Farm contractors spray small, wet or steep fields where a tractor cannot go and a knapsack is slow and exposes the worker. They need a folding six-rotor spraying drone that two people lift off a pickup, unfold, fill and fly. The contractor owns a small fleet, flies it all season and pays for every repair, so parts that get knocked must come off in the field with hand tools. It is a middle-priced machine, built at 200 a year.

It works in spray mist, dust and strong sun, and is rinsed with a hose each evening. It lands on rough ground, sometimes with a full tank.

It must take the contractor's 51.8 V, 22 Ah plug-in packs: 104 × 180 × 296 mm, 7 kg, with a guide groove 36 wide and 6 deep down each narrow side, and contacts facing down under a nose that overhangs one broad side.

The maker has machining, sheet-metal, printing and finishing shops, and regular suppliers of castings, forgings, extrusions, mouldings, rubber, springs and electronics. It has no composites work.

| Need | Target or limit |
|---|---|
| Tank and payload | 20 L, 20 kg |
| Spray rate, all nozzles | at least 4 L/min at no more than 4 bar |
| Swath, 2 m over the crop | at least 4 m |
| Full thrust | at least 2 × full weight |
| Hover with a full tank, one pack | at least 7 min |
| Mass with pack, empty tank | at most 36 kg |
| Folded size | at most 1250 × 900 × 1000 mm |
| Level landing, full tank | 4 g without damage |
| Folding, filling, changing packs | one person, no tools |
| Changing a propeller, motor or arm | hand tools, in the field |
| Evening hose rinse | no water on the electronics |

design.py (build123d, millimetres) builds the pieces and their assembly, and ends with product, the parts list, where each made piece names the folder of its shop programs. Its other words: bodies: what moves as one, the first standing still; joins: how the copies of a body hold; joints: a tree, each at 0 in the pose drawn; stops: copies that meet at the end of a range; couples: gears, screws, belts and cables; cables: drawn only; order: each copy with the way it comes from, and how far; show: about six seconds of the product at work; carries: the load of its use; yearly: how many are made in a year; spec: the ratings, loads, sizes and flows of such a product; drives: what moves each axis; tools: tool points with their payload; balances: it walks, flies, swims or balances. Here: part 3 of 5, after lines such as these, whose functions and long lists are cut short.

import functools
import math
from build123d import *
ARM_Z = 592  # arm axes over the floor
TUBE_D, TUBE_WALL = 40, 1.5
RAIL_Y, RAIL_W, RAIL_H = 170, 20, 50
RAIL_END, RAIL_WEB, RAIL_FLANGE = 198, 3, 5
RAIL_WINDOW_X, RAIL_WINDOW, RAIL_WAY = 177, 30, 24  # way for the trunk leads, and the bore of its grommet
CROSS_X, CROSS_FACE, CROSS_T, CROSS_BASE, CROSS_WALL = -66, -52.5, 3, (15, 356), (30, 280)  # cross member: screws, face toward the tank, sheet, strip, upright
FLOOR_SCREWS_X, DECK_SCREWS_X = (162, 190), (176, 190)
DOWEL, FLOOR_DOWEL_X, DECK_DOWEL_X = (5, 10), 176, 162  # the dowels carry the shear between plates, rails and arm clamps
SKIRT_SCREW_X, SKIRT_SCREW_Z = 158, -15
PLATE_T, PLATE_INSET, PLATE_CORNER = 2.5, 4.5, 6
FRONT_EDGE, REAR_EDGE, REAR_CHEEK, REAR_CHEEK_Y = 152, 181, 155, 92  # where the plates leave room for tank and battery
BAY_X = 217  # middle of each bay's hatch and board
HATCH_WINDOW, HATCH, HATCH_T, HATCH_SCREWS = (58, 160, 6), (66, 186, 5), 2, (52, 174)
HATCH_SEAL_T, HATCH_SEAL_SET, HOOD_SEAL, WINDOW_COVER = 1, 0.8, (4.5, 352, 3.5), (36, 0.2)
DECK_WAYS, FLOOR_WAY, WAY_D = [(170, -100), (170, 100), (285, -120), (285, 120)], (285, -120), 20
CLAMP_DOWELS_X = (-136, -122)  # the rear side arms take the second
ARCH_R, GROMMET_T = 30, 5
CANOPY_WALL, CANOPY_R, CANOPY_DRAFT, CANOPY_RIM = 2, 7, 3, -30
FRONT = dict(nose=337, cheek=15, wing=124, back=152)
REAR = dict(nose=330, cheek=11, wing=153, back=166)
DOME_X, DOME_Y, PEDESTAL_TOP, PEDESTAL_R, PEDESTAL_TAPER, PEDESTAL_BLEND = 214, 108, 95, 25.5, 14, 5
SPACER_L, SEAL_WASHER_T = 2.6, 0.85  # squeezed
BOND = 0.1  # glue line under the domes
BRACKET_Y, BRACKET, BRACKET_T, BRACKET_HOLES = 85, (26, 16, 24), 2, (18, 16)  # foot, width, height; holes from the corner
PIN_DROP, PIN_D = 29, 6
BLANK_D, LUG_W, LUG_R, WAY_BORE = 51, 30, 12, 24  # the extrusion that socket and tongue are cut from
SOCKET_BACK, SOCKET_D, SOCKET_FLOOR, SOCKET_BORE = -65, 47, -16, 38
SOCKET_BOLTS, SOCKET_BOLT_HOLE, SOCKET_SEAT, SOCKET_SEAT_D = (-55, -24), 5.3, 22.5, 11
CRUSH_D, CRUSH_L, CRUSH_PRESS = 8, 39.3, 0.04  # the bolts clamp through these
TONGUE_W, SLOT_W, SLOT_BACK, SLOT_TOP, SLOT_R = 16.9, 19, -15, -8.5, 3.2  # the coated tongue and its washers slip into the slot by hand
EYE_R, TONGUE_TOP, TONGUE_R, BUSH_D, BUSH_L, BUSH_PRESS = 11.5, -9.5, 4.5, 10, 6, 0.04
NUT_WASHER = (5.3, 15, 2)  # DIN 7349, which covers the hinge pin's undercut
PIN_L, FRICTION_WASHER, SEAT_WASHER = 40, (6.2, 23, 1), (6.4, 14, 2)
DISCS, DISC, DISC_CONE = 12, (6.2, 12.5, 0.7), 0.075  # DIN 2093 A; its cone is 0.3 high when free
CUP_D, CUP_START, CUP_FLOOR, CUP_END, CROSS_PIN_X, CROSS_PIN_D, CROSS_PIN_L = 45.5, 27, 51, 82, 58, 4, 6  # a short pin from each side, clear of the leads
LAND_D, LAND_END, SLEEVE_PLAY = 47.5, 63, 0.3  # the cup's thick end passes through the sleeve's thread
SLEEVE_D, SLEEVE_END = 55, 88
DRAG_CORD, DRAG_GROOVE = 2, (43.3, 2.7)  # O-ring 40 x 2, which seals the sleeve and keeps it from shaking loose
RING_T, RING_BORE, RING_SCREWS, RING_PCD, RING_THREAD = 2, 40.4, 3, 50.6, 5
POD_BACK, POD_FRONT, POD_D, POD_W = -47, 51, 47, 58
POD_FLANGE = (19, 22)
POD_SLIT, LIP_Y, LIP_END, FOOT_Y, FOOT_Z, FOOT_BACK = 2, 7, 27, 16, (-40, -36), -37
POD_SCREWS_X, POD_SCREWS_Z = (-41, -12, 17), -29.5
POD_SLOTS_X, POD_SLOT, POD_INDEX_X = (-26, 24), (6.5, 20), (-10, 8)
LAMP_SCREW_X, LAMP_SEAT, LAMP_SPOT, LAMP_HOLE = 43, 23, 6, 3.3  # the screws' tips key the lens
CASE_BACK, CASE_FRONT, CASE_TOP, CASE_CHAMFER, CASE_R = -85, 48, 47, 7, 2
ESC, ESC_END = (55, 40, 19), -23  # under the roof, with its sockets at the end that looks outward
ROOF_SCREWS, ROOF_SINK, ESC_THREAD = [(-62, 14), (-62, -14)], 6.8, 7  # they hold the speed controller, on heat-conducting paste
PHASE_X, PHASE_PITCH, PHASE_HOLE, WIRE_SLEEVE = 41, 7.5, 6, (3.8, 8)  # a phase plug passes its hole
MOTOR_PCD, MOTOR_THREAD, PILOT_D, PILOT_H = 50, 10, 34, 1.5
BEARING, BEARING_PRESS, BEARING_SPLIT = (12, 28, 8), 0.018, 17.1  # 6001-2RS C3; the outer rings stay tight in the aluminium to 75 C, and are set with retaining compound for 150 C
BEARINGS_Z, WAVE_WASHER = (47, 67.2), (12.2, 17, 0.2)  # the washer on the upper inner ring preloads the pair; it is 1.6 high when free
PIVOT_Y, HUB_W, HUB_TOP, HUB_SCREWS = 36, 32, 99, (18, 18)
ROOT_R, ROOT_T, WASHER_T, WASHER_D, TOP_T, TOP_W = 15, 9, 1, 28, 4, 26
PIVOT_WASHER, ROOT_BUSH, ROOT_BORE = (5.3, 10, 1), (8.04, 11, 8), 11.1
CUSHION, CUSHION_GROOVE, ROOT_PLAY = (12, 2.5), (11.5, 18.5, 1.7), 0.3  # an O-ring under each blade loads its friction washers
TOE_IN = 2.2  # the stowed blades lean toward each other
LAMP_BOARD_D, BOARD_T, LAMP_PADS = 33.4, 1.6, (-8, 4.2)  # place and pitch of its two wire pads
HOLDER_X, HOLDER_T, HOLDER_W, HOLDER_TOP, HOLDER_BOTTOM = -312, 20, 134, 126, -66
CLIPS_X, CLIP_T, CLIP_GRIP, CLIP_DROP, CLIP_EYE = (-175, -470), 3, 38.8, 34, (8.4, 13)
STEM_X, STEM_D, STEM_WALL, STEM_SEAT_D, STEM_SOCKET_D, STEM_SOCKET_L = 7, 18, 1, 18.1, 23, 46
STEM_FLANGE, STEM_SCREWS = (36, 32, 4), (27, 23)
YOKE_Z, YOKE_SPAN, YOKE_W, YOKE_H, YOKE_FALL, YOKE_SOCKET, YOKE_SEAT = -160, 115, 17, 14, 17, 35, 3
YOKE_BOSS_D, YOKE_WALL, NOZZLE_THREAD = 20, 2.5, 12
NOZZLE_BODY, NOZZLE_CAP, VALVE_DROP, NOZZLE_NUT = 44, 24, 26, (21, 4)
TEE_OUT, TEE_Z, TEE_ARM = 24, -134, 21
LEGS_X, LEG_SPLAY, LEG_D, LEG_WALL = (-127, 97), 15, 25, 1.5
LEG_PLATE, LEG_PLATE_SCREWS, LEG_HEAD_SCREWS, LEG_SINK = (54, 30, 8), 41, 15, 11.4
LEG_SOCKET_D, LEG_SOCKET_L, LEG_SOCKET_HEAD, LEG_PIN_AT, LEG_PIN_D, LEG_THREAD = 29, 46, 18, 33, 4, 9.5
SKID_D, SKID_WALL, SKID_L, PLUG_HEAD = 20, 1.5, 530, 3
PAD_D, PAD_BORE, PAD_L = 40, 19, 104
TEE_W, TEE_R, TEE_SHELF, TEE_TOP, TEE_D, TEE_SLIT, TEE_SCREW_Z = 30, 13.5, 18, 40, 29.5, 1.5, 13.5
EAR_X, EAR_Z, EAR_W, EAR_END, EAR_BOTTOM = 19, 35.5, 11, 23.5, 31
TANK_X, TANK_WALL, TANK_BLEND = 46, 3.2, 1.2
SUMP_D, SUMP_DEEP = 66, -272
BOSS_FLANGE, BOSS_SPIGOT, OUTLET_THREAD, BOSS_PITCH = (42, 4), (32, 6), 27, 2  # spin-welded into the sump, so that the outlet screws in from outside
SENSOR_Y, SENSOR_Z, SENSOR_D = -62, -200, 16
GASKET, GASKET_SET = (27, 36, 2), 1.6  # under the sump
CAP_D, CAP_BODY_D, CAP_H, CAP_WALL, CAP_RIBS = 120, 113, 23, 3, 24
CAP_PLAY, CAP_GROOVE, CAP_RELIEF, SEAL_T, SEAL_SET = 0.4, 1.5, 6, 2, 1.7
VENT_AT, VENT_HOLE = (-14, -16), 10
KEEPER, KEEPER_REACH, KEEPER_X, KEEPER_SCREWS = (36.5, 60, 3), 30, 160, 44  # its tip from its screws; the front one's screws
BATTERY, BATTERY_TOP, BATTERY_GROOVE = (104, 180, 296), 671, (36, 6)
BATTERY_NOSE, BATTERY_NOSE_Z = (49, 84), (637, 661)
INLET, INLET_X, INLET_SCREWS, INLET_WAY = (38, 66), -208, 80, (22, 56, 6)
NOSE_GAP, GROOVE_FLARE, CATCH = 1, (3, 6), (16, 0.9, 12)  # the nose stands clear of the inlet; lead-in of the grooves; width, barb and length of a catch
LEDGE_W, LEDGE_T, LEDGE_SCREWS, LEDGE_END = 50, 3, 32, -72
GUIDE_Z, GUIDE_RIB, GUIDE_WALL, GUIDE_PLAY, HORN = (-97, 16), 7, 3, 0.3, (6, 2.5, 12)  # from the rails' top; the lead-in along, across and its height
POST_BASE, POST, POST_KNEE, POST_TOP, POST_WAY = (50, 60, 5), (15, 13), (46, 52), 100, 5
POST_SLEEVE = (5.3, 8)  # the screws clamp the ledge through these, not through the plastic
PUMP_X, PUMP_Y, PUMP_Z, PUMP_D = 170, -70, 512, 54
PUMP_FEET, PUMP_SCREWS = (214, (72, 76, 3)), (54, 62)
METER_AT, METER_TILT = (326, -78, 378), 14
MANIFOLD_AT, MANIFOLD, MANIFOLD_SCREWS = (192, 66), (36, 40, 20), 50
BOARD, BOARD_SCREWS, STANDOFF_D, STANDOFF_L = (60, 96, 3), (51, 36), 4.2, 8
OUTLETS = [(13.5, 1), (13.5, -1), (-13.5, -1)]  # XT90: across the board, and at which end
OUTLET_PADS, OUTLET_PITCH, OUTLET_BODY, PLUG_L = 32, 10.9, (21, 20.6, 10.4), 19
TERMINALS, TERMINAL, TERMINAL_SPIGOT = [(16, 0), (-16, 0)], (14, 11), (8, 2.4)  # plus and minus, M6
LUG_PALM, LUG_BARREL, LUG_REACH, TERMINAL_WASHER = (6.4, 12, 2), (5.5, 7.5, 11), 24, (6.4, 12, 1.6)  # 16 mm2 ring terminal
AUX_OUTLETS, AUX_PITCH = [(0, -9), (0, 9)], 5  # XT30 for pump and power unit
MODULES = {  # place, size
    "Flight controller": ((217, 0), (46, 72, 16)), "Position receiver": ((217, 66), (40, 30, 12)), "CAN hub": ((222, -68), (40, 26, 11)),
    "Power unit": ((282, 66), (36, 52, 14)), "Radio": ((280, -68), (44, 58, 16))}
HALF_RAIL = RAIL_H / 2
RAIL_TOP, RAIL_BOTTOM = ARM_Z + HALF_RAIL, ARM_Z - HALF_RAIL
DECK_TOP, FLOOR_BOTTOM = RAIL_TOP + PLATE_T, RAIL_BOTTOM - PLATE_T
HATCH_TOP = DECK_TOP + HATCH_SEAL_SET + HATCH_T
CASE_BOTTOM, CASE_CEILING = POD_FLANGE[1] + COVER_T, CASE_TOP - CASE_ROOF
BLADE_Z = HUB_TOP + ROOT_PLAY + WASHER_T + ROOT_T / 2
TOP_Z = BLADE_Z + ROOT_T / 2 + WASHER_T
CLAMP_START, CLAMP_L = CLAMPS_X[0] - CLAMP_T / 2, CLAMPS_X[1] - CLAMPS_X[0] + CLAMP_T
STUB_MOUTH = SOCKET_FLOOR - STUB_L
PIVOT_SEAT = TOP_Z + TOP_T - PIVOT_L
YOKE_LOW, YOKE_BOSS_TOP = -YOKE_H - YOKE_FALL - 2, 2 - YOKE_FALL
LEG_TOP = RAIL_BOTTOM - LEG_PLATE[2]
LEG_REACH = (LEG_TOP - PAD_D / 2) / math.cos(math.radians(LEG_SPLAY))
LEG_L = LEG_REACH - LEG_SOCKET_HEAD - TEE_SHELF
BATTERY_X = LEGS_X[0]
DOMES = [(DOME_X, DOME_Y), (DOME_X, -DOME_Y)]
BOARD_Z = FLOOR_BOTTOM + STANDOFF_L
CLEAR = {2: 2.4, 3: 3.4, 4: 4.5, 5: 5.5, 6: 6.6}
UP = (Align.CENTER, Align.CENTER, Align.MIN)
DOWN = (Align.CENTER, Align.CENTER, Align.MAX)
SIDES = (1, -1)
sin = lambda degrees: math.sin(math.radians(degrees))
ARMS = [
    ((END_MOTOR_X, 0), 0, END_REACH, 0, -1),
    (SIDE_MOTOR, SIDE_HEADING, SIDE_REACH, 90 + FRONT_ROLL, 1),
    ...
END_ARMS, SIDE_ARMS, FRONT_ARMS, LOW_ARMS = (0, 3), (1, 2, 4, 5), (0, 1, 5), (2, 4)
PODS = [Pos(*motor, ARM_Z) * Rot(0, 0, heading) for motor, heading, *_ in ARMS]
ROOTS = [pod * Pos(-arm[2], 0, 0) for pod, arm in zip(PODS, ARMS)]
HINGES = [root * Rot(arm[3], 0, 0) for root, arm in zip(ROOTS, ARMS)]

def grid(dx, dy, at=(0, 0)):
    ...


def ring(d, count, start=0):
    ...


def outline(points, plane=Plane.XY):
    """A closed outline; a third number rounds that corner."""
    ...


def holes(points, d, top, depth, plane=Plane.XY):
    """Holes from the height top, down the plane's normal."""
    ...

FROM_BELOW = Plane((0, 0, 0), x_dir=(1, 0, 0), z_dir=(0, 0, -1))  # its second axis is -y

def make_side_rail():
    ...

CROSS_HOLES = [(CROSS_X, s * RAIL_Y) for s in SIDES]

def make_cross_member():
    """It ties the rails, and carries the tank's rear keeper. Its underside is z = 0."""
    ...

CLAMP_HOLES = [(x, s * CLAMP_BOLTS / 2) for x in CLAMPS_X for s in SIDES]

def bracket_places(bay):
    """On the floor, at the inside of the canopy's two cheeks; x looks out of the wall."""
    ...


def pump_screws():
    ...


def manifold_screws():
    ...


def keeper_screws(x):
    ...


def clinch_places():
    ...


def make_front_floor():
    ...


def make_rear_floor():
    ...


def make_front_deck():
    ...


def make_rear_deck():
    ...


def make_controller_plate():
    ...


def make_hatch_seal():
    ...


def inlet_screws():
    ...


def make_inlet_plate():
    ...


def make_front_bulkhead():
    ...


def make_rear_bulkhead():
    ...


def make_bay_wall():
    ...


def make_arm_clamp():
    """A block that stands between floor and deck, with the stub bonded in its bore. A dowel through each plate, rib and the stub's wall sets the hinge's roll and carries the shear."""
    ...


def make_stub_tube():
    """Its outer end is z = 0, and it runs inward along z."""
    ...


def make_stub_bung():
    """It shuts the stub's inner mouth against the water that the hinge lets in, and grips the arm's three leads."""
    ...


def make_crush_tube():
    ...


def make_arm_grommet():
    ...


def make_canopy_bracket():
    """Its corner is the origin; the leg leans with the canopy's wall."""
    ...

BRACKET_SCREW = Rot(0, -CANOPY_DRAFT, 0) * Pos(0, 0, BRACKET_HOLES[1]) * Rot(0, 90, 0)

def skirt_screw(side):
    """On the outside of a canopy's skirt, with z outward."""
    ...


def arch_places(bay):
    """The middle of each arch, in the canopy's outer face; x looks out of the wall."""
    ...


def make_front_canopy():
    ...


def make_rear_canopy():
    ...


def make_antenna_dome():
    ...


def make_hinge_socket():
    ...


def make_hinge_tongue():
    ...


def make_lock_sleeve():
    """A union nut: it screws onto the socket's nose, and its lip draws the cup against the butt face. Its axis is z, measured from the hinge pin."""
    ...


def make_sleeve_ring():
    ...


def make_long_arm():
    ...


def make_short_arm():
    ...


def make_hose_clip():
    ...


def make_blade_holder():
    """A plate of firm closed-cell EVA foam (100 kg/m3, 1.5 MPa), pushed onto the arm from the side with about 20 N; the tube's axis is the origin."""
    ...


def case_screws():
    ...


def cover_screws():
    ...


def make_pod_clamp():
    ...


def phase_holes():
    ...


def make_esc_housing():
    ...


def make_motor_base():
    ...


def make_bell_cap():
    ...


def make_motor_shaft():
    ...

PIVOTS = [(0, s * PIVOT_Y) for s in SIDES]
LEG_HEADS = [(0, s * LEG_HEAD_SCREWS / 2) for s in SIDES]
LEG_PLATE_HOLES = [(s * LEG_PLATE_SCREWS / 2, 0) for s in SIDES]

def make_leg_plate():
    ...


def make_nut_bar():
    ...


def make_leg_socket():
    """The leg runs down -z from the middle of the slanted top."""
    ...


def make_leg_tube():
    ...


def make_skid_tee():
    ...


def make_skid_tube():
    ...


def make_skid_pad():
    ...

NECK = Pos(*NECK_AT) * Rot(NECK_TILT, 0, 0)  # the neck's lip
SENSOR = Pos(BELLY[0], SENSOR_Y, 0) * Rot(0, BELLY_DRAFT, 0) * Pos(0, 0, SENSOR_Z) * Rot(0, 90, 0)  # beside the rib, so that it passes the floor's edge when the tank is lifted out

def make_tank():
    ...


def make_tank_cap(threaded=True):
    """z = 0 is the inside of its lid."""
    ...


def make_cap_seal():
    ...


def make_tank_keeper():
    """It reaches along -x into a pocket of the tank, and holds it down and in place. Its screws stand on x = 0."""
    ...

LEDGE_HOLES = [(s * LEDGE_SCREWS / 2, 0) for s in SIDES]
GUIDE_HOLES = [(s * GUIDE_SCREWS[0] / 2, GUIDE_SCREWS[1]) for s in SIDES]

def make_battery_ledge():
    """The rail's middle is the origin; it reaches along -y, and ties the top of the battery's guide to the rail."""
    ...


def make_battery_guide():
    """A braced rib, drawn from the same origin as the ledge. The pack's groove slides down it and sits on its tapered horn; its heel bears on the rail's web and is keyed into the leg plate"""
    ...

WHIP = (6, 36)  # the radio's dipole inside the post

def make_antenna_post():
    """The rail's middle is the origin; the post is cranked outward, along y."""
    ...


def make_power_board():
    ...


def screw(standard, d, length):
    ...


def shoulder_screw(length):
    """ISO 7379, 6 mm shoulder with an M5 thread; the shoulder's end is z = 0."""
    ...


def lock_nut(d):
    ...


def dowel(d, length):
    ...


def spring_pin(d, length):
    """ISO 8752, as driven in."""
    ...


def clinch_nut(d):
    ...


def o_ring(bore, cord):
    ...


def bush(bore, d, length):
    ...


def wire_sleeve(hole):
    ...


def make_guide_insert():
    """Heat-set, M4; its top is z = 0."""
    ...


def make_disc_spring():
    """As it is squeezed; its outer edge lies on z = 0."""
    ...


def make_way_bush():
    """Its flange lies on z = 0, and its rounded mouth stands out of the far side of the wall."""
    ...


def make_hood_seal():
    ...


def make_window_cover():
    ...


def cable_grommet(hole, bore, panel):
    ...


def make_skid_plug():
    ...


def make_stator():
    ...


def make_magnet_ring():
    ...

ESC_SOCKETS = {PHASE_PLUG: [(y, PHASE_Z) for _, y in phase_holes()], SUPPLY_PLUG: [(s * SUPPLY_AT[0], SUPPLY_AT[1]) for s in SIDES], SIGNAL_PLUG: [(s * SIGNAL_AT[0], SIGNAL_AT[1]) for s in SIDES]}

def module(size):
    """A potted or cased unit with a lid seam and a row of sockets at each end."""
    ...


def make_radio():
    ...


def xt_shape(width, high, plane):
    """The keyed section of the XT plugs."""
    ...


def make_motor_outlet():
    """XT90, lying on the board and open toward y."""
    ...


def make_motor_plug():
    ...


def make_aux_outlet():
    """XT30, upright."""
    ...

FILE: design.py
def aux_plug(high):
    """The cable plug, or the lower blanking cap."""
    with BuildPart() as plug:
        extrude(xt_shape(10.2, 5.2, Plane.XY.offset(4)), high)
        extrude(xt_shape(8.56, 3.56, Plane.XY.offset(4)), 6.5, mode=Mode.SUBTRACT)
    return plug.part


def make_board_terminal():
    """It stands on z = 0, and its spigot is soldered into the board on the bench."""
    (d, high), (spigot, deep) = TERMINAL, TERMINAL_SPIGOT
    with BuildPart() as post:
        revolve(outline([(0, -deep), (spigot / 2, -deep), (spigot / 2, 0), (d / 2, 0), (d / 2, high), (0, high)], Plane.XZ), Axis.Z)
        holes([(0, 0)], 6, high, high - 1)
    return post.part


def make_cable_lug():
    """Its palm lies on z = 0, and the wire leaves along x."""
    (hole, width, t), (bore, d, length) = LUG_PALM, LUG_BARREL
    with BuildPart() as lug:
        with BuildSketch():
            Circle(width / 2)
            Rectangle(width / 2 + 0.1, width, align=(Align.MIN, Align.CENTER))
        extrude(amount=t)
        with BuildSketch(Plane.YZ.offset(width / 2)):
            with Locations((0, t / 2)):
                RectangleRounded(width, t, t / 5)
        with BuildSketch(Plane.YZ.offset(LUG_REACH - length)):
            with Locations((0, d / 2)):
                RectangleRounded(d, d, d / 2 - 0.02)
        loft()
        with Locations((LUG_REACH - length, 0, d / 2)):
            Cylinder(d / 2, length, rotation=(0, 90, 0), align=UP)
        holes([(0, d / 2)], bore, LUG_REACH, length, Plane.YZ)
        holes([(0, 0)], hole, t, t)
    return lug.part


INLET_PINS, INLET_H = [(0, s * 16) for s in SIDES], BATTERY_NOSE_Z[0] - NOSE_GAP - HATCH_TOP
INLET_CONTACT, CONTACT_MOUNT, DATA_PLUG = (10, 13, 12), 17, (7, 7)  # pin, its foot and its height; the silicone ring that it floats in; the BMS's plug


def make_battery_inlet():
    with BuildPart() as inlet:
        with BuildSketch():
            RectangleRounded(*INLET, 4)
        extrude(amount=INLET_H)
        with BuildSketch():
            SlotCenterToCenter(INLET_SCREWS, 12, rotation=90)
        extrude(amount=4)
        Cylinder(DATA_PLUG[0] / 2, INLET_H + DATA_PLUG[1], align=UP)
        holes(INLET_PINS, CONTACT_MOUNT, INLET_H, INLET_H)
        holes([(0, s * INLET_SCREWS / 2) for s in SIDES], CLEAR[4], 4, 4)
    return inlet.part


@functools.cache
def make_inlet_contact():
    pin, foot, high = INLET_CONTACT
    with BuildPart() as contact:
        revolve(outline([(0, 0), (foot / 2, 0), (foot / 2, INLET_H), (pin / 2, INLET_H), (pin / 2, INLET_H + high - 3), (pin / 2 - 1.5, INLET_H + high), (0, INLET_H + high)], Plane.XZ), Axis.Z)
    return contact.part


def make_battery():
    """Its underside is z = 0; a groove in each side slides down a guide, and a catch snaps into each. Its live contacts lie deep in sockets under its nose."""
    thick, width, high = BATTERY
    floor = BATTERY_TOP - high
    catch, (groove, deep), (flare, flare_high) = RAIL_TOP - floor, BATTERY_GROOVE, GROOVE_FLARE
    low, top = (z - floor for z in BATTERY_NOSE_Z)
    with BuildPart() as pack:
        Box(thick, width, high, align=UP)
        chamfer(pack.edges().filter_by(Axis.Z), 7)
        chamfer(pack.edges().group_by(Axis.Z)[0] + pack.edges().group_by(Axis.Z)[-1], 3)
        with Locations((0, 0, low - 1)):
            Box(thick + 2, width + 2, 1.5, mode=Mode.SUBTRACT)
            Box(thick - 8, width - 8, 1.5)
        with GridLocations(0, width, 1, 2):
            Box(groove, 2 * deep, catch + GUIDE_Z[1], align=UP, mode=Mode.SUBTRACT)
        with BuildSketch():
            with GridLocations(0, width, 1, 2):
                Rectangle(groove + 2 * flare, 2 * (deep + flare))
        extrude(amount=flare_high, taper=math.degrees(math.atan(flare / flare_high)), mode=Mode.SUBTRACT)
        for s in SIDES:
            y, (wide, barb, long) = width / 2 - deep, CATCH
            extrude(outline([(s * (y - 1), catch - long), (s * y, catch - long), (s * (y + barb), catch - 1), (s * (y + barb), catch - 0.1), (s * (y - 1), catch - 0.1)], Plane.YZ), wide / 2, both=True)
            with Locations((-12, s * width / 2, high - 16)):
                Box(26, 8, 12, mode=Mode.SUBTRACT)  # the catch's button
        with Locations((-thick / 2 + 4, 0, low)):
            Box(BATTERY_NOSE[0] + 4, BATTERY_NOSE[1], top - low, align=(Align.MAX, Align.CENTER, Align.MIN))
        sockets = [(INLET_X - BATTERY_X, y) for _, y in INLET_PINS]
        holes(sockets, INLET_CONTACT[0], -low, INLET_CONTACT[2], FROM_BELOW)
        holes(sockets, INLET_CONTACT[0] + 2, -low, 3, FROM_BELOW)
        holes([(INLET_X - BATTERY_X, 0)], DATA_PLUG[0] + 1, -low, DATA_PLUG[1], FROM_BELOW)
        with Locations((-32, 0, high)):
            Box(18, 140, 2, mode=Mode.SUBTRACT)  # the charge display
        with Locations((32, 0, high)):
            Box(24, 56, 2, mode=Mode.SUBTRACT)
    return pack.part


def make_battery_handle():
    with BuildPart() as handle:
        extrude(outline([(-66, 0), (-54, 0), (-44, 18, 8), (44, 18, 8), (54, 0), (66, 0), (52, 27, 16), (-52, 27, 16)], Plane.YZ), 12, both=True)
    return handle.part


# ---------------------------------------------------------------- bought: the spray system
PUMP_MOTOR_L, PUMP_HEAD_L, PUMP_PORT = 66, 42, (110, 50)


def make_pump():
    """It lies along x from the motor's back, under its feet."""
    (feet_x, feet), up, r = PUMP_FEET, FLOOR_BOTTOM - PUMP_Z, PUMP_D / 2
    end = PUMP_MOTOR_L + PUMP_HEAD_L
    with BuildPart() as pump:
        revolve(outline([(0, 0), (0, r, 2), (PUMP_MOTOR_L - 3, r), (PUMP_MOTOR_L - 3, r - 2), (PUMP_MOTOR_L, r - 2), (PUMP_MOTOR_L, 0)]), Axis.X)
        with BuildSketch(Plane.YZ.offset(PUMP_MOTOR_L)):
            RectangleRounded(PUMP_D + 2, PUMP_D + 2, 9)
        extrude(amount=PUMP_HEAD_L)
        with BuildSketch(Plane.YZ.offset(end)):
            RectangleRounded(PUMP_D - 12, PUMP_D - 6, 10)
        extrude(amount=12, taper=8)
        with BuildSketch(Plane.YZ.offset(end)):
            with GridLocations(PUMP_D - 7, PUMP_D - 7, 2, 2):
                Circle(2.7)
        extrude(amount=2)
        with Locations((PUMP_PORT[0], 0, 0)):
            Cylinder(5, 2 * PUMP_PORT[1], rotation=(90, 0, 0))
            Cylinder(6.5, 2 * PUMP_PORT[1] - 30, rotation=(90, 0, 0))
            Cylinder(3.2, 2 * PUMP_PORT[1], rotation=(90, 0, 0), mode=Mode.SUBTRACT)
        with Locations((feet_x - PUMP_X, 0, up)):
            Box(*feet, align=DOWN)
            Box(feet[0] - 8, 34, up, align=DOWN)
        holes([(x - PUMP_X, y - PUMP_Y) for x, y in pump_screws()], CLEAR[4], up, feet[2])
        revolve(outline([(3, 0), (3, 4.03), (10, 4.03), (10, 17), (56, 17), (56, 4.03), (70, 4.03), (70, 17), (90, 17), (90, 0)]), Axis.X, mode=Mode.SUBTRACT)
        holes([(PUMP_MOTOR_L + 10, 0)], 2, PUMP_D, PUMP_D, FROM_BELOW)  # the weep hole behind the diaphragm
    return pump.part


def make_pump_rotor():
    with BuildPart() as rotor:
        revolve(outline([(3.1, 0), (3.1, 4), (10.1, 4), (10.1, 8), (14, 8), (14, 16), (52, 16), (52, 8), (55.9, 8), (55.9, 4), (86, 4), (86, 0)]), Axis.X)
        with Locations((80, 0, 2)):
            Cylinder(11, 8, rotation=(0, 90, 0))  # the eccentric that works the diaphragm
    return rotor.part


METER_PORTS = (30, 26)


def make_flow_meter():
    with BuildPart() as meter:
        with BuildSketch(Plane.XZ):
            RectangleRounded(34, 24, 4)
        extrude(amount=13, both=True)
        Cylinder(10, 30, rotation=(90, 0, 0))
        Cylinder(5, METER_PORTS[0], rotation=(0, -90, 0), align=UP)
        Cylinder(5, METER_PORTS[1], align=UP)
        Cylinder(3.2, METER_PORTS[0], rotation=(0, -90, 0), align=UP, mode=Mode.SUBTRACT)
        Cylinder(3.2, METER_PORTS[1], align=UP, mode=Mode.SUBTRACT)
        Cylinder(8, 8, rotation=(90, 0, 0), mode=Mode.SUBTRACT)
    return meter.part


MANIFOLD_PORTS, MANIFOLD_PORT_Z = (-9, 9), -12


def make_manifold():
    length, width, high = MANIFOLD
    with BuildPart() as manifold:
        Box(*MANIFOLD, align=DOWN)
        fillet(manifold.edges().filter_by(Axis.Y).group_by(Axis.Z)[0], 6)
        with BuildSketch():
            SlotCenterToCenter(MANIFOLD_SCREWS, 12)
        extrude(amount=-4)
        holes([(x - MANIFOLD_AT[0], 0) for x, _ in manifold_screws()], CLEAR[4], 0, 4)
        holes([(x, MANIFOLD_PORT_Z) for x in MANIFOLD_PORTS], 8.2, width / 2, width, Plane.XZ)
        holes([(0, 0)], 12.2, high, 12, FROM_BELOW)
    return manifold.part


OUTLET_DROP, OUTLET_REACH, OUTLET_TOP, STRAINER = 16, 36, GASKET_SET + BOSS_FLANGE[1] + BOSS_SPIGOT[1], (23, 36)


def make_sump_boss():
    """Its flange lies under z = 0."""
    (flange, t), (spigot, high) = BOSS_FLANGE, BOSS_SPIGOT
    with BuildPart() as boss:
        revolve(outline([(OUTLET_THREAD / 2, -t), (flange / 2, -t, 1), (flange / 2, 0), (spigot / 2, 0), (spigot / 2, high), (OUTLET_THREAD / 2, high)], Plane.XZ), Axis.Z)
    return boss.part

def make_tank_outlet():
    """It unscrews by hand, and brings the strainer out with it; its elbow swivels. Its flange lies under z = 0."""
    r, flange = OUTLET_THREAD / 2, GASKET[1] / 2
    with BuildPart() as elbow:
        revolve(outline([(0, OUTLET_TOP), (r, OUTLET_TOP), (r, 0), (flange, 0), (flange, -4), (12, -4), (12, -OUTLET_DROP - 12, 5), (0, -OUTLET_DROP - 12)], Plane.XZ), Axis.Z)
        with PolarLocations(flange, 12):
            Cylinder(1.5, 4, align=DOWN)  # the grip
        with Locations((0, 0, -OUTLET_DROP)):
            Cylinder(10.5, OUTLET_REACH - 4, rotation=(0, 90, 0), align=UP)
            Cylinder(8.5, OUTLET_REACH, rotation=(0, 90, 0), align=UP)
            Cylinder(6.1, OUTLET_REACH, rotation=(0, 90, 0), align=UP, mode=Mode.SUBTRACT)
        holes([(0, 0)], 13, OUTLET_TOP, OUTLET_TOP + OUTLET_DROP + 7)
    return elbow.part


def make_strainer():
    """A basket on the outlet's end; the 50-mesh gauze over its windows is left out"""
    d, high = STRAINER
    with BuildPart() as strainer:
        revolve(outline([(d / 2 - 2, 0), (d / 2, 0), (d / 2, high, 1), (0, high), (0, high - 2), (d / 2 - 2, high - 2)], Plane.XZ), Axis.Z)
        with Locations((0, 0, high / 2)):
            with PolarLocations(d / 2, 6):
                Box(8, 7, high - 6, mode=Mode.SUBTRACT)
    return strainer.part


def make_level_switch():
    with BuildPart() as switch:
        revolve(outline([(0, 9), (6, 9), (6, 4), (11, 4), (11, 0), (SENSOR_D / 2 + 0.3, 0), (SENSOR_D / 2 + 0.3, -8), (7, -9), (7, -46, 3), (0, -46)], Plane.XZ), Axis.Z)
    return switch.part


def make_cap_vent():
    with BuildPart() as vent:
        revolve(outline([(1.5, -7), (VENT_HOLE / 2 - 0.5, -7), (VENT_HOLE / 2 + 0.25, -4), (VENT_HOLE / 2 + 0.25, 0), (11.5, 0), (11.5, 8, 4), (3.5, 10), (3, 19), (1.5, 19)], Plane.XZ), Axis.Z)
    return vent.part


@functools.cache
def make_nozzle_body():
    """It screws up into the yoke, and is locked with the anti-drip valve pointing along x."""
    with BuildPart() as body:
        revolve(outline([(0, 17), (NOZZLE_THREAD / 2, 17), (NOZZLE_THREAD / 2, -7), (7.5, -7), (7.5, -12), (11, -14), (11, -36), (8.5, -38), (8.5, -NOZZLE_BODY - 10), (0, -NOZZLE_BODY - 10)], Plane.XZ), Axis.Z)
        with Locations((0, 0, -VALVE_DROP)):
            add(Solid.revolve(outline([(0, 0), (0, 10), (12, 10), (12, 14), (24, 14, 2), (24, 8), (34, 7.5, 2), (34, 4), (32, 4), (32, 0)]).face(), 360, Axis.X))
        with Locations(Plane((18, 0, -VALVE_DROP), z_dir=(1, 0, 0))):
            with PolarLocations(14, 6):
                Box(3, 3, 8)
        holes([(0, 0)], 8.2, 17, 16)
        holes([(0, 0)], 4, 1, NOZZLE_BODY + 11)
    return body.part


def make_nozzle_nut():
    flats, high = NOZZLE_NUT
    with BuildPart() as nut:
        with BuildSketch():
            RegularPolygon(flats / 2, 6, major_radius=False)
        extrude(amount=-high)
        holes([(0, 0)], NOZZLE_THREAD, 0, high)
    return nut.part


@functools.cache
def make_nozzle_cap():
    with BuildPart() as cap:
        revolve(outline([(8.5, 0), (14, 0, 1.5), (14, -13), (11, -16), (10.5, -NOZZLE_CAP + 2), (5, -NOZZLE_CAP + 2), (4, -NOZZLE_CAP), (0.6, -NOZZLE_CAP), (0.6, -18), (2, -16), (2, -10), (8.5, -10)], Plane.XZ), Axis.Z)
        for s in SIDES:
            extrude(outline([(s * 10, -12), (s * 13, -5), (s * 17, -6, 1), (s * 18.5, -21, 1), (s * 10, -21)], Plane.YZ), 1.5, both=True)
        with Locations((0, 0, -NOZZLE_CAP)):
            Box(10, 1, 2, mode=Mode.SUBTRACT)  # the fan lies along the yoke, so that 93 % of its width is across the track
    return cap.part


@functools.cache
def make_hose_tee():
    port = outline([(0, 0), (5.5, 0), (5.5, 8), (7, 9), (7, TEE_ARM - 4), (5, TEE_ARM - 4), (5, TEE_ARM - 2), (7, TEE_ARM - 2), (7, TEE_ARM), (0, TEE_ARM)], Plane.XZ)
    with BuildPart() as tee:
        for turn in (-90, 0, 90):
            add(Rot(0, turn, 0) * Solid.revolve(port.face(), 360, Axis.Z))
        holes([(0, 0)], 8.2, TEE_ARM, 2 * TEE_ARM, Plane.YZ)
        holes([(0, 0)], 8.1, TEE_ARM, TEE_ARM)
    return tee.part


# ---------------------------------------------------------------- places
ALONG = Rot(0, 90, 0)  # lays a piece's z along x
UPRIGHT = Plane.YZ.location  # stands a flat piece across x
OVER = Rot(180, 0, 0)
SPIN = (1, -1, 1, -1, 1, -1)
BAYS = [Pos(0, 0, 0), Rot(0, 0, 180)]
SPRAY_PODS = [PODS[k] for k in SIDE_ARMS]
TANK = Pos(TANK_X, 0, RAIL_TOP)
OUTLET = TANK * Pos(0, 0, SUMP_DEEP - BOSS_FLANGE[1] - GASKET_SET)
KEEPERS = [Pos(KEEPER_X, 0, FLOOR_BOTTOM - KEEPER[2]), Pos(CROSS_X, 0, RAIL_BOTTOM - CROSS_T - KEEPER[2]) * Rot(0, 0, 180)]
CAP = TANK * NECK * Pos(0, 0, SEAL_SET)
BOARDS = [Pos(s * BAY_X, 0, BOARD_Z) for s in SIDES]
HATCHES = [Pos(s * BAY_X, 0, HATCH_TOP - HATCH_T) for s in SIDES]
LEDGES = [Pos(BATTERY_X, s * RAIL_Y, RAIL_TOP) * Rot(0, 0, 90 - 90 * s) for s in SIDES]
LEG_TOPS = [Pos(x, s * RAIL_Y, LEG_TOP) * Rot(0, 0, 90 - 90 * s) for s in SIDES for x in LEGS_X]
LEGS = [top * Rot(LEG_SPLAY, 0, 0) for top in LEG_TOPS]
TEES = [leg * Pos(0, 0, -LEG_REACH) * Rot(0, 0, 180) for leg in LEGS]
SKIDS = [Pos(sum(LEGS_X) / 2, s * (RAIL_Y + LEG_REACH * sin(LEG_SPLAY)), PAD_D / 2) * ALONG for s in SIDES]
YOKES = [pod * Pos(STEM_X, 0, YOKE_Z) for pod in SPRAY_PODS]
NOZZLES = [yoke * Rot(0, 0, turn) * Pos(YOKE_SPAN, 0, YOKE_LOW) for yoke in YOKES for turn in (0, 180)]
TEE_SIDES = {1: -1, 2: 1, 4: -1, 5: 1}
HEADS = [hinge * Rot(-90 * arm[4], 0, 0) for hinge, arm in zip(HINGES, ARMS)]  # z toward the hinge screws' heads
PINS = [hinge * Pos(0, 0, -PIN_DROP) * Rot(-90 * arm[4], 0, 0) for hinge, arm in zip(HINGES, ARMS)]
HOLDER_TURNS = (0, 180, 180, 180, 0, 0)  # the side that each mouth opens to
HOLDERS = [pod * Pos(HOLDER_X, 0, 0) * Rot(0, 0, turn) * UPRIGHT * Pos(0, 0, -HOLDER_T / 2) for pod, turn in zip(PODS, HOLDER_TURNS)]
BLADES = [[pod * Pos(0, s * PIVOT_Y, BLADE_Z) * Rot(0, 0, 180 + s * TOE_IN) for s in SIDES] for pod in PODS]
BRACKETS = [bay * Pos(0, 0, ARM_Z) * place for bay, size in zip(BAYS, (FRONT, REAR)) for place in bracket_places(size)]
ARCHES = {k: BAYS[k in (2, 3, 4)] * Pos(0, 0, ARM_Z) * arch_places(REAR if k in (2, 3, 4) else FRONT)[(0, 1, 2, 0, 1, 2)[k]] for k in range(6)}
SKIRTS = [bay * Pos(0, 0, ARM_Z) * skirt_screw(s) for bay in BAYS for s in SIDES]
CHEEKS = [bracket * BRACKET_SCREW * Pos(0, 0, CANOPY_WALL) for bracket in BRACKETS]
OUTLET_OF = {1: (0, 0), 5: (0, 1), 0: (0, 2), 2: (1, 0), 4: (1, 1), 3: (1, 2)}  # arm: board, outlet
PLUGS = [BOARDS[b] * Pos(OUTLETS[i][0], OUTLETS[i][1] * OUTLET_PADS, BOARD_T) * Rot(0, 0, 90 - 90 * OUTLETS[i][1]) for b, i in map(OUTLET_OF.get, range(6))]
METER = Pos(*METER_AT) * Rot(0, METER_TILT, 0)
INLET_PLACE = Pos(INLET_X, 0, HATCH_TOP)
POSTS = [[board * Pos(*p, BOARD_T + TERMINAL[1]) for p in TERMINALS] for board in BOARDS]  # the terminals' faces
TRUNK_LUGS, FEED_LUGS = [post * Rot(0, 0, 90) for pair in POSTS for post in pair], [post * Pos(0, 0, LUG_PALM[2]) * Rot(0, 0, -90) for post in POSTS[1]]
LUG_TOPS = [lug * Pos(0, 0, LUG_PALM[2]) for lug in TRUNK_LUGS[:2] + FEED_LUGS]
EARS = [pin * OVER * Pos(0, 0, LUG_W / 2) for pin in PINS]  # the outside of the ear under the nut
DISCS_TOP = SEAT_WASHER[2] + DISCS * DISC[2] + DISC_CONE


def each(frames, *places):
    return [frame * place for frame in frames for place in places]


def on(points, z, turn=Rot(0, 0, 0)):
    return [Pos(*p, z) * turn for p in points]


def module_place(name):
    (x, y), _ = MODULES[name]
    return Pos(x, y, HATCH_TOP if abs(x - BAY_X) < HATCH[0] / 2 else DECK_TOP)


PLACES = {
    "Side rail": [Pos(0, s * RAIL_Y, ARM_Z) for s in SIDES],
    "Front floor": [Pos(0, 0, FLOOR_BOTTOM)], "Rear floor": [BAYS[1] * Pos(0, 0, FLOOR_BOTTOM)],
    "Front deck": [Pos(0, 0, RAIL_TOP)], "Rear deck": [BAYS[1] * Pos(0, 0, RAIL_TOP)],
    "Floor screw": each(BAYS, *on([(x, s * RAIL_Y) for x in FLOOR_SCREWS_X for s in SIDES], FLOOR_BOTTOM, OVER)),
    "Deck screw": each(BAYS, *on([(x, s * RAIL_Y) for x in DECK_SCREWS_X for s in SIDES], DECK_TOP)),
    "Rail dowel": each(BAYS, *on([(FLOOR_DOWEL_X, s * RAIL_Y) for s in SIDES], FLOOR_BOTTOM + DOWEL[1], OVER)) + each(BAYS, *on([(DECK_DOWEL_X, s * RAIL_Y) for s in SIDES], DECK_TOP - DOWEL[1])),
    "Cross member": [Pos(0, 0, RAIL_BOTTOM - CROSS_T)], "Member screw": on(CROSS_HOLES, RAIL_BOTTOM - CROSS_T, OVER), "Member nut": on(keeper_screws(CROSS_X), RAIL_BOTTOM),
    "Front bulkhead": [Pos(0, 0, ARM_Z)], "Rear bulkhead": [BAYS[1] * Pos(0, 0, ARM_Z)], "Bay wall": each(BAYS, Pos(0, 0, ARM_Z), Pos(0, 0, ARM_Z) * OVER),
    "Window cover": [Pos(x * RAIL_WINDOW_X, s * (RAIL_Y + RAIL_W / 2), ARM_Z) * Rot(-90 * s, 0, 0) for s in SIDES for x in SIDES],
    "Hood seal": [Pos(FRONT_EDGE, 0, DECK_TOP)], "Hatch seal": each(HATCHES, Pos(0, 0, -HATCH_SEAL_SET)),
    "Rail grommet": [Pos(x * RAIL_WINDOW_X, s * (RAIL_Y - RAIL_W / 2), ARM_Z) * Rot(90 * s, 0, 0) for s in SIDES for x in SIDES],
    "Arm clamp": each(ROOTS, Pos(CLAMP_START, 0, 0) * UPRIGHT),
    "Clamp dowel": [root * Pos(CLAMP_DOWELS_X[k in LOW_ARMS], 0, 0) * Rot(turn, 0, 0) * Pos(0, 0, HALF_RAIL + PLATE_T - DOWEL[1]) for k, root in enumerate(ROOTS) for turn in (0, 180)],
    "Clamp bolt": each(ROOTS, *on(CLAMP_HOLES, DECK_TOP - ARM_Z)),
    "Clamp nut": each(ROOTS, *on(CLAMP_HOLES, FLOOR_BOTTOM - ARM_Z, OVER)),
    "Stub tube": each(HINGES, Pos(SOCKET_FLOOR, 0, 0) * Rot(0, -90, 0)),
    "Stub bung": each(ROOTS, Pos(STUB_MOUTH, 0, 0) * UPRIGHT),
    "Crush tube": each(HEADS, *on([(x, 0) for x in SOCKET_BOLTS], -CRUSH_L / 2)),
    "Arm grommet": [ARCHES[k] * Pos(0.7 - GROMMET_T, 0, 0) * UPRIGHT for k in range(6)],
    "Canopy bracket": BRACKETS, "Bracket screw": each(BRACKETS, Pos(-BRACKET_HOLES[0], 0, BRACKET_T)),
    "Bracket nut": each(BRACKETS, Pos(-BRACKET_HOLES[0], 0, -PLATE_T) * OVER), "Cheek nut": each(BRACKETS, BRACKET_SCREW * Pos(0, 0, -BRACKET_T) * OVER),
    "Hatch nut": each(HATCHES, *on(grid(*HATCH_SCREWS), -HATCH_SEAL_SET - PLATE_T, OVER)), "Inlet nut": each(HATCHES[1:], *on(inlet_screws(), 0, OVER)),
    "Canopy washer": CHEEKS + SKIRTS, "Cheek screw": each(CHEEKS, Pos(0, 0, SEAL_WASHER_T)), "Skirt screw": each(SKIRTS, Pos(0, 0, SEAL_WASHER_T)),
    "Skirt spacer": [bay * Pos(SKIRT_SCREW_X, s * (RAIL_Y + RAIL_W / 2), ARM_Z + SKIRT_SCREW_Z) * Rot(-90 * s, 0, 0) for bay in BAYS for s in SIDES],
    "Front canopy": [Pos(0, 0, ARM_Z)], "Rear canopy": [BAYS[1] * Pos(0, 0, ARM_Z)],
    "Antenna dome": on(DOMES, ARM_Z + PEDESTAL_TOP + BOND), "Position antenna": on(DOMES, ARM_Z + PEDESTAL_TOP + BOND),
    "Controller plate": HATCHES[:1], "Inlet plate": HATCHES[1:], "Hatch screw": each(HATCHES, *on(grid(*HATCH_SCREWS), HATCH_T)),
    "Cable grommet": on(DECK_WAYS, DECK_TOP) + on([FLOOR_WAY], FLOOR_BOTTOM, OVER),
    "Clinch nut": on(clinch_places(), RAIL_BOTTOM), "Standoff": each(BOARDS, *on(grid(*BOARD_SCREWS), -STANDOFF_L)),
    "Power board": BOARDS, "Board screw": each(BOARDS, *on(grid(*BOARD_SCREWS), BOARD_T)),
    "Motor outlet": PLUGS, "Motor plug": PLUGS,
    "Aux outlet": each(BOARDS, *on(AUX_OUTLETS, BOARD_T)), "Aux plug": each(BOARDS[:1], *on(AUX_OUTLETS, BOARD_T)), "Aux cap": each(BOARDS[1:], *on(AUX_OUTLETS, BOARD_T)),
    "Board terminal": each(BOARDS, *on(TERMINALS, BOARD_T)), "Cable lug": TRUNK_LUGS + FEED_LUGS, "Terminal washer": LUG_TOPS, "Terminal screw": each(LUG_TOPS, Pos(0, 0, TERMINAL_WASHER[2])),
    **{name: [module_place(name)] for name in MODULES},
    "Battery inlet": [INLET_PLACE], "Inlet contact": each([INLET_PLACE], *on(INLET_PINS, 0)), "Contact mount": each([INLET_PLACE], *on(INLET_PINS, 0)),
    "Inlet screw": each([INLET_PLACE], *on([(0, s * INLET_SCREWS / 2) for s in SIDES], 4)),
    "Battery": [Pos(BATTERY_X, 0, BATTERY_TOP - BATTERY[2])], "Battery handle": [Pos(BATTERY_X, 0, BATTERY_TOP)],
    "Battery ledge": LEDGES, "Coax sleeve": each(LEDGES, Pos(0, 0, LEDGE_T - WIRE_SLEEVE[1])), "Antenna post": each(LEDGES, Pos(0, 0, LEDGE_T)),
    "Post screw": each(LEDGES, *on(LEDGE_HOLES, LEDGE_T + POST_BASE[2])), "Post sleeve": each(LEDGES, *on(LEDGE_HOLES, LEDGE_T)),
    "Battery guide": LEDGES, "Guide insert": each(LEDGES, *on(GUIDE_HOLES, 0)), "Guide screw": each(LEDGES, *on(GUIDE_HOLES, LEDGE_T)),
    "Radio antenna": each(LEDGES, Pos(0, POST_KNEE[0], LEDGE_T + POST_TOP - WHIP[1] - 1)),
    "Leg plate": LEG_TOPS, "Leg socket": LEGS, "Leg head screw": each(LEG_TOPS, *on(LEG_HEADS, LEG_PLATE[2] - 0.1)),
    "Leg plate screw": each(LEG_TOPS, *on(LEG_PLATE_HOLES, 0, OVER)), "Nut bar": each(LEG_TOPS, Pos(0, 0, LEG_PLATE[2] + RAIL_FLANGE)),
    "Leg tube": each(LEGS, Pos(0, 0, -LEG_SOCKET_HEAD - LEG_L)), "Leg pin": each(LEGS, Pos(-14, 0, -LEG_PIN_AT) * ALONG),
    "Skid tee": TEES, "Tee screw": each(TEES, Pos(0, TEE_W / 2, TEE_SCREW_Z) * Rot(-90, 0, 0)), "Ear screw": each(TEES, Pos(EAR_X, EAR_W / 2, EAR_Z) * Rot(-90, 0, 0)),
    "Skid tube": each(SKIDS, Pos(0, 0, PLUG_HEAD - SKID_L / 2)),
    "Skid pad": each(SKIDS, *[Pos(0, 0, k * (SKID_L - PAD_L) / 2 - PAD_L / 2) for k in (-1, 0, 1)]),
    "Skid plug": each(SKIDS, Pos(0, 0, SKID_L / 2 - PLUG_HEAD), OVER * Pos(0, 0, SKID_L / 2 - PLUG_HEAD)),
    "Tank": [TANK], "Tank cap": [CAP], "Cap seal": [CAP * Pos(0, 0, -SEAL_T)], "Cap vent": [CAP * Pos(*VENT_AT, CAP_WALL)],
    "Sump boss": [TANK * Pos(0, 0, SUMP_DEEP)], "Tank outlet": [OUTLET], "Outlet seal": [OUTLET * Pos(0, 0, GASKET_SET - GASKET[2])], "Strainer": [OUTLET * Pos(0, 0, OUTLET_TOP)],
    "Level switch": [TANK * SENSOR],
    "Tank keeper": KEEPERS, "Keeper screw": each(KEEPERS, *on(keeper_screws(0), 0, OVER)),
    "Pump": [Pos(PUMP_X, PUMP_Y, PUMP_Z)], "Pump rotor": [Pos(PUMP_X, PUMP_Y, PUMP_Z)], "Pump screw": on(pump_screws(), FLOOR_BOTTOM - PUMP_FEET[1][2], OVER),
    "Flow meter": [METER], "Manifold": [Pos(*MANIFOLD_AT, FLOOR_BOTTOM)], "Manifold screw": on(manifold_screws(), FLOOR_BOTTOM - 4, OVER),
    # hinges and arms
    "Hinge socket": HINGES, "Hinge tongue": HINGES,
    "Socket bolt": each(HEADS, *on([(x, 0) for x in SOCKET_BOLTS], SOCKET_SEAT)), "Socket nut": each(HEADS, *on([(x, 0) for x in SOCKET_BOLTS], -SOCKET_SEAT, OVER)),
    "Hinge pin": each(PINS, Pos(0, 0, LUG_W / 2 - PIN_L)), "Friction washer": each(PINS, Pos(0, 0, TONGUE_W / 2), OVER * Pos(0, 0, TONGUE_W / 2)),
    "Seat washer": EARS, "Disc spring": each(EARS, *[Pos(0, 0, SEAT_WASHER[2] + k * DISC[2]) for k in range(DISCS)]),
    "Hinge washer": each(EARS, Pos(0, 0, DISCS_TOP)), "Hinge nut": each(EARS, Pos(0, 0, DISCS_TOP + NUT_WASHER[2])),
    "Hinge bush": each(PINS, Pos(0, 0, TONGUE_W / 2 - BUSH_L), OVER * Pos(0, 0, TONGUE_W / 2 - BUSH_L)),
    "Cross pin": each(HEADS, *[Rot(turn, 0, 0) * Pos(CROSS_PIN_X, 0, LAND_D / 2 - 0.2 - CROSS_PIN_L) for turn in (0, 180)]), "Way bush": each(HINGES, Pos(CUP_FLOOR, 0, 0) * ALONG),
    "Lock sleeve": each(HINGES, ALONG), "Sleeve ring": each(HINGES, ALONG * Pos(0, 0, SLEEVE_END)), "Sleeve O-ring": each(HINGES, ALONG * Pos(0, 0, SLEEVE_END - DRAG_GROOVE[1] / 2)),
    "Ring screw": each(each(HINGES, ALONG), *on(ring(RING_PCD, RING_SCREWS), SLEEVE_END + RING_T)),
    "Short arm": [HINGES[k] * Pos(CUP_FLOOR, 0, 0) * ALONG for k in END_ARMS], "Long arm": [HINGES[k] * Pos(CUP_FLOOR, 0, 0) * ALONG for k in SIDE_ARMS],
    "Hose clip": each(SPRAY_PODS, *[Pos(x, 0, 0) * UPRIGHT for x in CLIPS_X]),
    "Blade holder": HOLDERS,
    # pods
    **{name: PODS for name in ("Pod clamp", "ESC housing", "Motor base", "Stator", "Magnet ring", "Bell cap", "Motor shaft", "Prop hub", "Speed controller")},
    "Index screw": [pod * Pos(POD_INDEX_X[k in LOW_ARMS], s * (POD_D / 2 - 0.1), 0) * Rot(-90 * s, 0, 0) for k, pod in enumerate(PODS) for s in SIDES],
    "Pod screw": each(PODS, *[Pos(x, LIP_Y, POD_SCREWS_Z) * Rot(-90, 0, 0) for x in POD_SCREWS_X]),
    "ESC cover": each(PODS, Pos(0, 0, POD_FLANGE[1])),
    **{name: each(PODS, *[Pos(ESC_END, *p) * ALONG for p in places]) for name, places in zip(("Phase plug", "Supply plug", "Signal plug"), ESC_SOCKETS.values())},
    "Housing screw": each(PODS, *on(case_screws(), POD_FLANGE[0], OVER)), "Cover screw": each(PODS, *on(cover_screws(), POD_FLANGE[1], OVER)),
    "Roof screw": each(PODS, *on(ROOF_SCREWS, CASE_TOP)),
    "Motor screw": each(PODS, *on(ring(MOTOR_PCD, 4, 45), CASE_CEILING, OVER)), "Wave washer": each(PODS, Pos(0, 0, BEARINGS_Z[1] + BEARING[2])),
    "Bearing outer ring": each(PODS, *[Pos(0, 0, z) for z in BEARINGS_Z]), "Bearing inner ring": each(PODS, *[Pos(0, 0, z) for z in BEARINGS_Z]),
    "Wire sleeve": each(PODS, *on(phase_holes(), CASE_CEILING)), "Circlip": each(PODS, Pos(0, 0, BEARINGS_Z[0] - 1)), "Bearing spacer": each(PODS, Pos(0, 0, BEARINGS_Z[0] + BEARING[2])),
    "Hub screw": each(PODS, *on(grid(*HUB_SCREWS), HUB_TOP)), "Hub plate": each(PODS, Pos(0, 0, TOP_Z)),
    "Pivot sleeve": each(PODS, *on(PIVOTS, PIVOT_SEAT)), "Pivot washer": each(PODS, *on(PIVOTS, TOP_Z + TOP_T)), "Blade pivot": each(PODS, *on(PIVOTS, TOP_Z + TOP_T + PIVOT_WASHER[2])),
    "Root bush": each(PODS, *on(PIVOTS, BLADE_Z - ROOT_BUSH[2] / 2)),
    "Lower washer": each(PODS, *on(PIVOTS, HUB_TOP + ROOT_PLAY)), "Upper washer": each(PODS, *on(PIVOTS, TOP_Z - WASHER_T)),
    "Blade O-ring": each(PODS, *on(PIVOTS, HUB_TOP + (ROOT_PLAY - CUSHION_GROOVE[2]) / 2)),
    "Blade CCW": [place for pair in BLADES[0::2] for place in pair], "Blade CW": [place for pair in BLADES[1::2] for place in pair],
    "Lamp lens": each(PODS, Pos(POD_FRONT, 0, 0) * ALONG), "Lamp board": each(PODS, Pos(POD_FRONT - BOARD_T, 0, 0) * ALONG),
    "Lamp screw": each(PODS, *[Pos(LAMP_SCREW_X, s * LAMP_SEAT, 0) * Rot(-90 * s, 0, 0) for s in SIDES]),
    # nozzles
    "Stem socket": each(SPRAY_PODS, Pos(STEM_X, 0, FOOT_Z[0]) * OVER),
    "Stem screw": each(SPRAY_PODS, *on(grid(*STEM_SCREWS, (STEM_X, 0)), FOOT_Z[0] - STEM_FLANGE[2], OVER)),
    "Stem tube": each(YOKES, Pos(0, 0, YOKE_SEAT)), "Nozzle yoke": YOKES,
    "Nozzle body": NOZZLES, "Nozzle nut": NOZZLES, "Nozzle cap": each(NOZZLES, Pos(0, 0, -NOZZLE_BODY)),
    "Hose tee": [PODS[k] * Pos(STEM_X, TEE_SIDES[k] * TEE_OUT, TEE_Z) for k in SIDE_ARMS],
}

SCREWS = {  # standard, thread, length; those without a lock nut are set with medium thread locker
    "Floor screw": ("ISO7380", 5, 8), "Deck screw": ("ISO7380", 5, 8), "Clamp bolt": ("ISO4762", 4, 65), "Bracket screw": ("ISO7380", 4, 8), "Cheek screw": ("ISO7380", 3, 8),
    "Skirt screw": ("ISO7380", 3, 10), "Hatch screw": ("ISO7380", 3, 8), "Board screw": ("ISO4762", 3, 8), "Inlet screw": ("ISO4762", 4, 8), "Post screw": ("ISO7380", 5, 14),
    "Leg head screw": ("ISO10642", 5, 16), "Leg plate screw": ("ISO4762", 6, 20), "Tee screw": ("ISO7380", 4, 25), "Ear screw": ("ISO4762", 3, 12), "Keeper screw": ("ISO4762", 4, 8),
    "Pump screw": ("ISO4762", 4, 8), "Manifold screw": ("ISO4762", 4, 10), "Socket bolt": ("ISO7380", 5, 55), "Ring screw": ("ISO4762", 2, 6), "Pod screw": ("ISO4762", 4, 14),
    "Housing screw": ("ISO4762", 3, 10), "Cover screw": ("ISO7380", 3, 6), "Motor screw": ("ISO4762", 4, 12), "Hub screw": ("ISO4762", 4, 20), "Lamp screw": ("ISO7380", 3, 6),
    "Stem screw": ("ISO4762", 3, 8), "Member screw": ("ISO7380", 5, 8), "Guide screw": ("ISO7380", 4, 10), "Terminal screw": ("ISO4762", 6, 12), "Blade pivot": ("ISO4762", 5, 30),
    "Roof screw": ("ISO10642", 3, 8)}


def copies_of(name, piece=None):
    piece = piece or screw(*SCREWS[name])
    return [place * piece for place in PLACES[name]]


if __name__ == "__main__":
    assembly = Compound(children=[
        *copies_of("Side rail", make_side_rail()),  # Side rail
        *copies_of("Front floor", make_front_floor()),  # Front floor
        *copies_of("Rear floor", make_rear_floor()),  # Rear floor
        *copies_of("Front deck", make_front_deck()),  # Front deck
        *copies_of("Rear deck", make_rear_deck()),  # Rear deck
        *copies_of("Floor screw"),  # Floor screw
        *copies_of("Deck screw"),  # Deck screw
        *copies_of("Rail dowel", dowel(*DOWEL)),  # Rail dowel
        *copies_of("Cross member", make_cross_member()),  # Cross member
        *copies_of("Member screw"),  # Member screw
        *copies_of("Member nut", clinch_nut(4)),  # Member nut
        *copies_of("Front bulkhead", make_front_bulkhead()),  # Front bulkhead
        *copies_of("Rear bulkhead", make_rear_bulkhead()),  # Rear bulkhead
        *copies_of("Bay wall", make_bay_wall()),  # Bay wall
        *copies_of("Window cover", make_window_cover()),  # Window cover
        *copies_of("Hood seal", make_hood_seal()),  # Hood seal
        *copies_of("Hatch seal", make_hatch_seal()),  # Hatch seal
        *copies_of("Rail grommet", cable_grommet(RAIL_WINDOW, RAIL_WAY, RAIL_WEB)),  # Rail grommet
        *copies_of("Arm clamp", make_arm_clamp()),  # Arm clamp
        *copies_of("Clamp bolt"),  # Clamp bolt
        *copies_of("Clamp nut", lock_nut(4)),  # Clamp nut
        *copies_of("Clamp dowel", dowel(*DOWEL)),  # Clamp dowel
        *copies_of("Stub tube", make_stub_tube()),  # Stub tube
        *copies_of("Stub bung", make_stub_bung()),  # Stub bung
        *copies_of("Crush tube", make_crush_tube()),  # Crush tube
        *copies_of("Arm grommet", make_arm_grommet()),  # Arm grommet
        *copies_of("Canopy bracket", make_canopy_bracket()),  # Canopy bracket
        *copies_of("Bracket screw"),  # Bracket screw
        *copies_of("Canopy washer", bush(3, 7, SEAL_WASHER_T)),  # Canopy washer
        *copies_of("Cheek screw"),  # Cheek screw
        *copies_of("Skirt screw"),  # Skirt screw
        *copies_of("Skirt spacer", bush(3, 8, SPACER_L)),  # Skirt spacer
        *copies_of("Front canopy", make_front_canopy()),  # Front canopy
        *copies_of("Rear canopy", make_rear_canopy()),  # Rear canopy
        *copies_of("Antenna dome", make_antenna_dome()),  # Antenna dome
        *copies_of("Controller plate", make_controller_plate()),  # Controller plate
        *copies_of("Inlet plate", make_inlet_plate()),  # Inlet plate
        *copies_of("Hatch screw"),  # Hatch screw
        *copies_of("Cable grommet", cable_grommet(WAY_D, WAY_D - 5, PLATE_T)),  # Cable grommet
        *copies_of("Clinch nut", clinch_nut(4)),  # Clinch nut
        *copies_of("Bracket nut", clinch_nut(4)),  # Bracket nut
        *copies_of("Inlet nut", clinch_nut(4)),  # Inlet nut
        *copies_of("Cheek nut", clinch_nut(3)),  # Cheek nut
        *copies_of("Hatch nut", clinch_nut(3)),  # Hatch nut
        *copies_of("Wire sleeve", wire_sleeve(PHASE_HOLE)),  # Wire sleeve
        *copies_of("Coax sleeve", wire_sleeve(POST_WAY)),  # Coax sleeve
        *copies_of("Inlet contact", make_inlet_contact()),  # Inlet contact
        *copies_of("Contact mount", bush(INLET_CONTACT[1], CONTACT_MOUNT, INLET_H)),  # Contact mount
        *copies_of("Standoff", bush(3, STANDOFF_D, STANDOFF_L)),  # Standoff
        *copies_of("Power board", make_power_board()),  # Power board
        *copies_of("Board screw"),  # Board screw
        *copies_of("Motor outlet", make_motor_outlet()),  # Motor outlet

        *copies_of("Motor plug", make_motor_plug()),  # Motor plug
        *copies_of("Aux outlet", make_aux_outlet()),  # Aux outlet
        *copies_of("Aux plug", aux_plug(11)),  # Aux plug
        *copies_of("Aux cap", aux_plug(8)),  # Aux cap
        *copies_of("Board terminal", make_board_terminal()),  # Board terminal
        *copies_of("Cable lug", make_cable_lug()),  # Cable lug
        *copies_of("Terminal washer", bush(*TERMINAL_WASHER)),  # Terminal washer
        *copies_of("Terminal screw"),  # Terminal screw
        *copies_of("Flight controller", module(MODULES["Flight controller"][1])),  # Flight controller
        *copies_of("Position receiver", module(MODULES["Position receiver"][1])),  # Position receiver
        *copies_of("CAN hub", module(MODULES["CAN hub"][1])),  # CAN hub
        *copies_of("Power unit", module(MODULES["Power unit"][1])),  # Power unit
        *copies_of("Radio", make_radio()),  # Radio
        *copies_of("Battery inlet", make_battery_inlet()),  # Battery inlet
        *copies_of("Inlet screw"),  # Inlet screw
        *copies_of("Battery", make_battery()),  # Battery
        *copies_of("Battery handle", make_battery_handle()),  # Battery handle
        *copies_of("Battery ledge", make_battery_ledge()),  # Battery ledge
        *copies_of("Battery guide", make_battery_guide()),  # Battery guide
        *copies_of("Guide insert", make_guide_insert()),  # Guide insert
        *copies_of("Guide screw"),  # Guide screw
        *copies_of("Antenna post", make_antenna_post()),  # Antenna post
        *copies_of("Post screw"),  # Post screw
        *copies_of("Post sleeve", bush(*POST_SLEEVE, POST_BASE[2])),  # Post sleeve
        *copies_of("Radio antenna", dowel(*WHIP)),  # Radio antenna
        *copies_of("Leg plate", make_leg_plate()),  # Leg plate
        *copies_of("Leg socket", make_leg_socket()),  # Leg socket
        *copies_of("Leg head screw"),  # Leg head screw
        *copies_of("Leg plate screw"),  # Leg plate screw
        *copies_of("Nut bar", make_nut_bar()),  # Nut bar
        *copies_of("Leg tube", make_leg_tube()),  # Leg tube
        *copies_of("Leg pin", spring_pin(LEG_PIN_D, 28)),  # Leg pin
        *copies_of("Skid tee", make_skid_tee()),  # Skid tee
        *copies_of("Tee screw"),  # Tee screw
        *copies_of("Ear screw"),  # Ear screw
        *copies_of("Skid tube", make_skid_tube()),  # Skid tube
        *copies_of("Skid pad", make_skid_pad()),  # Skid pad
        *copies_of("Skid plug", make_skid_plug()),  # Skid plug
        *copies_of("Tank", make_tank()),  # Tank
        *copies_of("Tank cap", make_tank_cap()),  # Tank cap
        *copies_of("Cap seal", make_cap_seal()),  # Cap seal
        *copies_of("Cap vent", make_cap_vent()),  # Cap vent
        *copies_of("Sump boss", make_sump_boss()),  # Sump boss
        *copies_of("Tank outlet", make_tank_outlet()),  # Tank outlet
        *copies_of("Outlet seal", bush(*GASKET)),  # Outlet seal
        *copies_of("Strainer", make_strainer()),  # Strainer
        *copies_of("Level switch", make_level_switch()),  # Level switch
        *copies_of("Tank keeper", make_tank_keeper()),  # Tank keeper
        *copies_of("Keeper screw"),  # Keeper screw
        *copies_of("Pump", make_pump()),  # Pump
        *copies_of("Pump rotor", make_pump_rotor()),  # Pump rotor
        *copies_of("Pump screw"),  # Pump screw
        *copies_of("Flow meter", make_flow_meter()),  # Flow meter
        *copies_of("Manifold", make_manifold()),  # Manifold
        *copies_of("Manifold screw"),  # Manifold screw
        *copies_of("Hinge socket", make_hinge_socket()),  # Hinge socket
        *copies_of("Hinge tongue", make_hinge_tongue()),  # Hinge tongue
        *copies_of("Socket bolt"),  # Socket bolt
        *copies_of("Socket nut", lock_nut(5)),  # Socket nut
        *copies_of("Hinge pin", shoulder_screw(PIN_L)),  # Hinge pin
        *copies_of("Friction washer", bush(*FRICTION_WASHER)),  # Friction washer
        *copies_of("Seat washer", bush(*SEAT_WASHER)),  # Seat washer
        *copies_of("Disc spring", make_disc_spring()),  # Disc spring
        *copies_of("Hinge washer", bush(*NUT_WASHER)),  # Hinge washer
        *copies_of("Hinge nut", lock_nut(5)),  # Hinge nut
        *copies_of("Hinge bush", bush(PIN_D + 0.02, BUSH_D + BUSH_PRESS, BUSH_L)),  # Hinge bush
        *copies_of("Cross pin", spring_pin(CROSS_PIN_D, CROSS_PIN_L)),  # Cross pin
        *copies_of("Way bush", make_way_bush()),  # Way bush
        *copies_of("Lock sleeve", make_lock_sleeve()),  # Lock sleeve
        *copies_of("Sleeve O-ring", o_ring(TUBE_D, DRAG_CORD)),  # Sleeve O-ring
        *copies_of("Sleeve ring", make_sleeve_ring()),  # Sleeve ring
        *copies_of("Ring screw"),  # Ring screw
        *copies_of("Short arm", make_short_arm()),  # Short arm
        *copies_of("Long arm", make_long_arm()),  # Long arm
        *copies_of("Hose clip", make_hose_clip()),  # Hose clip
        *copies_of("Blade holder", make_blade_holder()),  # Blade holder
        *copies_of("Pod clamp", make_pod_clamp()),  # Pod clamp
        *copies_of("ESC housing", make_esc_housing()),  # ESC housing
        *copies_of("Motor base", make_motor_base()),  # Motor base
        *copies_of("Stator", make_stator()),  # Stator
        *copies_of("Magnet ring", make_magnet_ring()),  # Magnet ring
        *copies_of("Bell cap", make_bell_cap()),  # Bell cap
        *copies_of("Motor shaft", make_motor_shaft()),  # Motor shaft
